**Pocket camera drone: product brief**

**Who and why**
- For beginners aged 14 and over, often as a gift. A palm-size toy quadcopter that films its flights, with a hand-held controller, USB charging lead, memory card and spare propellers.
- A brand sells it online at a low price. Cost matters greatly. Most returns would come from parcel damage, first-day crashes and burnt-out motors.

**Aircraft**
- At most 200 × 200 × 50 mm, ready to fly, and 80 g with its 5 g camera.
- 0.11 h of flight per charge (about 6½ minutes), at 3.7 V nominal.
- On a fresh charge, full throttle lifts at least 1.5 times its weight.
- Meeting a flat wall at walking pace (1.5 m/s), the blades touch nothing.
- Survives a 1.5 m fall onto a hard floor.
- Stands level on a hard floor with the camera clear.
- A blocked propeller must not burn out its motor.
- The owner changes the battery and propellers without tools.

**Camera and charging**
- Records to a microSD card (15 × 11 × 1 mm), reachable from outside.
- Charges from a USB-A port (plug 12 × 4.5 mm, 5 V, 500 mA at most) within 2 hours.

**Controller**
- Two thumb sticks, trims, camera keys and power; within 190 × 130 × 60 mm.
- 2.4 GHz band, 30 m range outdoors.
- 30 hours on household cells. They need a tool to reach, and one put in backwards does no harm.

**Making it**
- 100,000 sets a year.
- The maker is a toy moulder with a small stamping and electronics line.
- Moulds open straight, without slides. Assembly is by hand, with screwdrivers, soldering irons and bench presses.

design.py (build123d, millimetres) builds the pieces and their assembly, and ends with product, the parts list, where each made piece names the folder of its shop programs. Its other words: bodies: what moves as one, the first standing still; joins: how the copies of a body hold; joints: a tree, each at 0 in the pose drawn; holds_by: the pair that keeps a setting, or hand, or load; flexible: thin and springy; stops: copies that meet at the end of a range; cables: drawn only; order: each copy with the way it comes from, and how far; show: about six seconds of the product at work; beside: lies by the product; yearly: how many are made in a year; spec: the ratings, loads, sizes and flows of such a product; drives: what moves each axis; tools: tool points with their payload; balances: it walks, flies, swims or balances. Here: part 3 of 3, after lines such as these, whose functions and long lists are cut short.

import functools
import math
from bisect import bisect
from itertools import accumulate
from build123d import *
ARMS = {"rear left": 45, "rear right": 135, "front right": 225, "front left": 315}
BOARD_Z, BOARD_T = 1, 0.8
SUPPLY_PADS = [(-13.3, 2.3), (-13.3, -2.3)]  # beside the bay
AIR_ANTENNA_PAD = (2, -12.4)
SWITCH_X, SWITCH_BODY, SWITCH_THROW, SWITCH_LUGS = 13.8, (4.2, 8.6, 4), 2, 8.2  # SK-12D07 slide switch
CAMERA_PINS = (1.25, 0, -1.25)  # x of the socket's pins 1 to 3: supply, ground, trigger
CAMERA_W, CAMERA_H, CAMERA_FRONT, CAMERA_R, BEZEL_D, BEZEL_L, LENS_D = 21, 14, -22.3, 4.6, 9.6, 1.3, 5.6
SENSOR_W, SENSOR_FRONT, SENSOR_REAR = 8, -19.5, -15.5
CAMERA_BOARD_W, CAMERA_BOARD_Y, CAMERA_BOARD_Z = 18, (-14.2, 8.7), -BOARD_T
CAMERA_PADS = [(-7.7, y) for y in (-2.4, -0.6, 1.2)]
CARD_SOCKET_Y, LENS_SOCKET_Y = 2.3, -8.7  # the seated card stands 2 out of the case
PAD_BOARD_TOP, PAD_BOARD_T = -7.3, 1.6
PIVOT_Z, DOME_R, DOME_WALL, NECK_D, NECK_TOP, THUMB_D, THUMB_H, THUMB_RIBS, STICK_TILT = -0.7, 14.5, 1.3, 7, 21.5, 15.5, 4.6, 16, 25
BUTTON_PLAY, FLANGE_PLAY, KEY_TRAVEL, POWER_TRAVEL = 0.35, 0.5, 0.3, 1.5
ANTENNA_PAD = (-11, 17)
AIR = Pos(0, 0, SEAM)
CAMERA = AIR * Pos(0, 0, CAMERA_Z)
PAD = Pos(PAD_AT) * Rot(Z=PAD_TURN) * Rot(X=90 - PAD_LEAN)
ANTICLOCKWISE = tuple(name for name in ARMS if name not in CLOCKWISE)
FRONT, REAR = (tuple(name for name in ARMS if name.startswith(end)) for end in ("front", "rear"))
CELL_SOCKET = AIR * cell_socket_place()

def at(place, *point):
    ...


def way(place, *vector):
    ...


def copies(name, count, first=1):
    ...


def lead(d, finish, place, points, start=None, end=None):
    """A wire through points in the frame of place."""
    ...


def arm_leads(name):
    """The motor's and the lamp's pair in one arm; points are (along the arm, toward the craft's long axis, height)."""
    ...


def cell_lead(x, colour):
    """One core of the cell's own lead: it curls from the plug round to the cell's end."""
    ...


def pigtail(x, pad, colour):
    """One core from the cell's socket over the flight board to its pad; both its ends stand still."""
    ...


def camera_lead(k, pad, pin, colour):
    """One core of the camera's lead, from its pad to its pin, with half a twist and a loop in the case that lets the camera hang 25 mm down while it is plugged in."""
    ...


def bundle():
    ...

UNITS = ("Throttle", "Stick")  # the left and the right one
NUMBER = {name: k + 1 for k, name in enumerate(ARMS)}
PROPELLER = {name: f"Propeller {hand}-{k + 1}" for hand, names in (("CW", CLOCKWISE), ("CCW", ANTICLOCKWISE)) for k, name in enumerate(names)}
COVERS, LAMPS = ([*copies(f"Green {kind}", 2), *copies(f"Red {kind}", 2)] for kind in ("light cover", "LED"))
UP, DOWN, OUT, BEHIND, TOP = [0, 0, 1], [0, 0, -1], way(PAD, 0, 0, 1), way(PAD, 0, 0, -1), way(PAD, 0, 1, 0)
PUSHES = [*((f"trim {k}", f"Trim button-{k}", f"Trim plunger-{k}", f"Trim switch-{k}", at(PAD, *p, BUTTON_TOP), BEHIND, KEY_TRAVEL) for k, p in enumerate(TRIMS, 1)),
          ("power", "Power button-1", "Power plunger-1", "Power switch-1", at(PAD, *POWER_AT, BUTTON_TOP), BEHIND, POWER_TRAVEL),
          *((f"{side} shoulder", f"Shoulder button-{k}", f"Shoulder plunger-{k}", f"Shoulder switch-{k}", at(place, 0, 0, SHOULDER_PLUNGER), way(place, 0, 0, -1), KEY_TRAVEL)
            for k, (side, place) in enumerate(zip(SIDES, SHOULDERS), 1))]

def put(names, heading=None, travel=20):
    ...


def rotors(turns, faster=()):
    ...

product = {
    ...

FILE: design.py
    # Direct drive, 0.88 mN m an amp and 0.74 ohm. The 72 g craft hovers at 11,600 rpm on 1.34 mN m (1.64 A); the 2.0 W of heat leave with the wash that passes through each pod.
    # With 0.07 ohm in cell, plug and leads and 0.003 in the main MOSFET, full throttle is 14,700 rpm and 2.65 A on a charged cell and 13,600 rpm at 3.7 V: it lifts 1.6 and 1.4 times the weight.
    "drives": [{"joint": name, "by": [f"Motor-{NUMBER[name]}", f"Motor rotor-{NUMBER[name]}"], "rated": 0.0014, "peak": 0.0022, "speed": 13600 * 6, "brake": False} for name in ARMS],
    "tools": [{"on": "Lower frame-1", "at": at(CAMERA, 0, CAMERA_FRONT, 0), "payload_kg": 0.005}],
    "balances": True,
    "beside": ["Rear shell-1", "Charger half-1", "Lead boot-1", "Card-1", "Card reader-1", "Reader plug-1", "Reader cap-1", "Propeller CW-3", "Propeller CCW-3"],
    # Aircraft: the cell's 3.7 V (4.7 A at hover, 10.8 A at full throttle; it is good for 11.4 A) comes through its protection board, its 15 A plug and the 22 AWG pigtail to the flight board.
    #   Each motor (2.65 A at full throttle) hangs between that rail and its own 5.7 A MOSFET, by a pair of leads through its arm; it has no brake or encoder. These four MOSFETs return to the cell through a main one of 20 A and 3 milliohm.
    #   The controller starts it on a ramp, reads its own voltage between pulses, and stops all four if one stands for 0.2 s: a blocked motor would draw 4.4 A.
    #   The slide switch carries 0.2 A: the camera, and the 2.8 V regulator (60 mA) of the controller, radio and inertial sensor. It also holds up the main MOSFET's gate. With it open all gates are pulled low, and motors and lamps are off, even if a motor's own MOSFET has failed closed.
    #   The four lamps (10 to 15 mA each) have a pair of leads each and share a fifth MOSFET. The camera takes 3.7 V (140 mA), ground and trigger by its three-wire lead, and makes its own 2.8 and 1.2 V.
    # Transmitter: three AA cells (4.5 V, 40 mA) reach the board by the lugs of the two end contacts, then a diode, the power switch and a 3.0 V regulator; sticks and keys are soldered to the board.
    "cables": [
        *(wire for name in ARMS for wire in arm_leads(name)),
        *(pigtail(*core) for core in zip((-1, 1), SUPPLY_PADS, ("red plastic", "black plastic"))),
        *(cell_lead(x, colour) for x, colour in ((-1, "red plastic"), (1, "black plastic"))),
        *(camera_lead(*core) for core in zip((-1, 0, 1), CAMERA_PADS, CAMERA_PINS, ("red plastic", "black plastic", "yellow plastic"))),
        lead(0.2, "#b8741a plastic", CAMERA, [(0, SENSOR_REAR, 2), (0, -14, 1.1), (0, -12.5, 0.6), (0, LENS_SOCKET_Y, CAMERA_BOARD_Z + BOARD_T)]),
        lead(0.5, "white plastic", AIR, [(*AIR_ANTENNA_PAD, BOARD_Z + BOARD_T), (2, -15, 4), (1.5, -22, 4), (0, -30, 3), (-4, -34, 1.5)], (0, 0, 1)),  # two wire antennas, whose far ends are free
        lead(0.8, "white plastic", PAD, [(*ANTENNA_PAD, PAD_BOARD_TOP), (-11, 20, -2), (-9, 27, 0), (0, 29.5, 0), (11, 29.5, 0)], (0, 0, 1)),
        *bundle(),
    ],
    "order": [
        put("Lower frame-1"), put(COVERS, UP), put(LAMPS, UP), put("Foam pad-1", [0, 1, 0], 60), put("Bay roof-1", UP),
        *(put([f"Motor-{k}", f"Motor rotor-{k}"], UP, 30) for k in NUMBER.values()),
        {"group": "flight board", "steps": [put("Flight board-1"), put(["Slide switch-1", "Switch knob-1"], DOWN), put("Camera socket-1", DOWN)]},
        put("@flight board", UP), put(copies("Board screw", 4), UP), put("Cell socket-1", UP),
        {"group": "top", "steps": [put("Canopy-1"), put("Upper frame-1", DOWN), put(copies("Canopy screw", 2), DOWN)]},
        put("@top", UP, 30), put(copies("Skid", 2), DOWN, 30), put(copies("Skid screw", 4), DOWN), put(copies("Guard", 4), UP), put(copies("Guard screw", 4), UP),
        {"group": "camera", "steps": [put("Camera top-1"), put("Lens module-1", DOWN), put("Camera board-1", DOWN), put("Camera bottom-1", DOWN), put(copies("Camera screw", 2), DOWN)]},
        put("Camera plug-1", DOWN), put("@camera", DOWN), put(copies("Mount screw", 2), DOWN), put(list(PROPELLER.values()), UP),
        put("Cell-1", [0, 1, 0], 60), put("Cell plug-1", way(CELL_SOCKET, 0, 1, 0)),
        put("Rear shell-1", UP), put([*copies("Single contact", 2), *copies("Double contact", 2)], BEHIND, 25),
        {"group": "transmitter board", "steps": [
            put("Transmitter board-1"), *(put([f"{unit} {part}-1" for part in ("base", "yoke", "stem")], OUT) for unit in UNITS), *(put([switch, plunger], OUT) for _, _, plunger, switch, *_ in PUSHES),
            put(copies("Shoulder button", 2), TOP)]},
        put("@transmitter board", OUT, 30), put(copies("Transmitter board screw", 4), OUT),
        put(copies("Stick dome", 2), OUT), put([*copies("Trim button", 6), "Power button-1"], OUT), put("Front shell-1", OUT, 40), put(copies("Case screw", 6), BEHIND, 40),
        put(copies("Thumb cap", 2), OUT), put(copies("Thumb screw", 2), OUT), put(copies("AA cell", 3), BEHIND, 25),
        put("Retaining washer-1", BEHIND), {"put": ["Battery door-1"], "path": [way(PAD, 0, 1.3, 0), way(PAD, 0, 0, -15)]}, put("Door screw-1", BEHIND),
        put("Charger half-1", UP), {"group": "charger board", "steps": [put("Charger board-1"), put("Charger plug-1", UP)]}, put("@charger board", UP), put("Grommet-1", UP), put("Charger half-2", UP),
        put(["Lead boot-1", "Lead socket-1"], UP), put(["Card reader-1", "Reader plug-1", "Reader cap-1"], UP), put(["Card-1", "Propeller CW-3", "Propeller CCW-3"], UP),
    ],
    "show": [
        {"move": {"switch": SWITCH_THROW, "power": POWER_TRAVEL}, "seconds": 0.5},
        {"light": True, "seconds": 0.3},
        {"move": {"throttle": STICK_TILT, **rotors(2)}, "seconds": 1.2},
        {"move": {"roll": STICK_TILT, **rotors(6, [name for name in ARMS if "left" in name])}, "seconds": 1.4, "steady": True},
        {"move": {"roll": 0, "pitch": STICK_TILT, **rotors(10, REAR)}, "seconds": 1.4, "steady": True},
        {"move": {"pitch": 0, "throttle": 0, "yaw": STICK_TILT, **rotors(14, ANTICLOCKWISE)}, "seconds": 1.4, "steady": True},
        {"move": {"yaw": 0, "throttle": -STICK_TILT, **rotors(17)}, "seconds": 1.2},
    ],
    # The mass is an estimate for the whole set: aircraft 72 g, transmitter with cells 200 g, lead, reader, card and spares 15 g.
    # The flight time is that without camera and guards (3.6 A); with them a charge lasts 5 minutes.
    "spec": {"grams": 287, "volts": 3.7, "run_hours": 0.11},
}
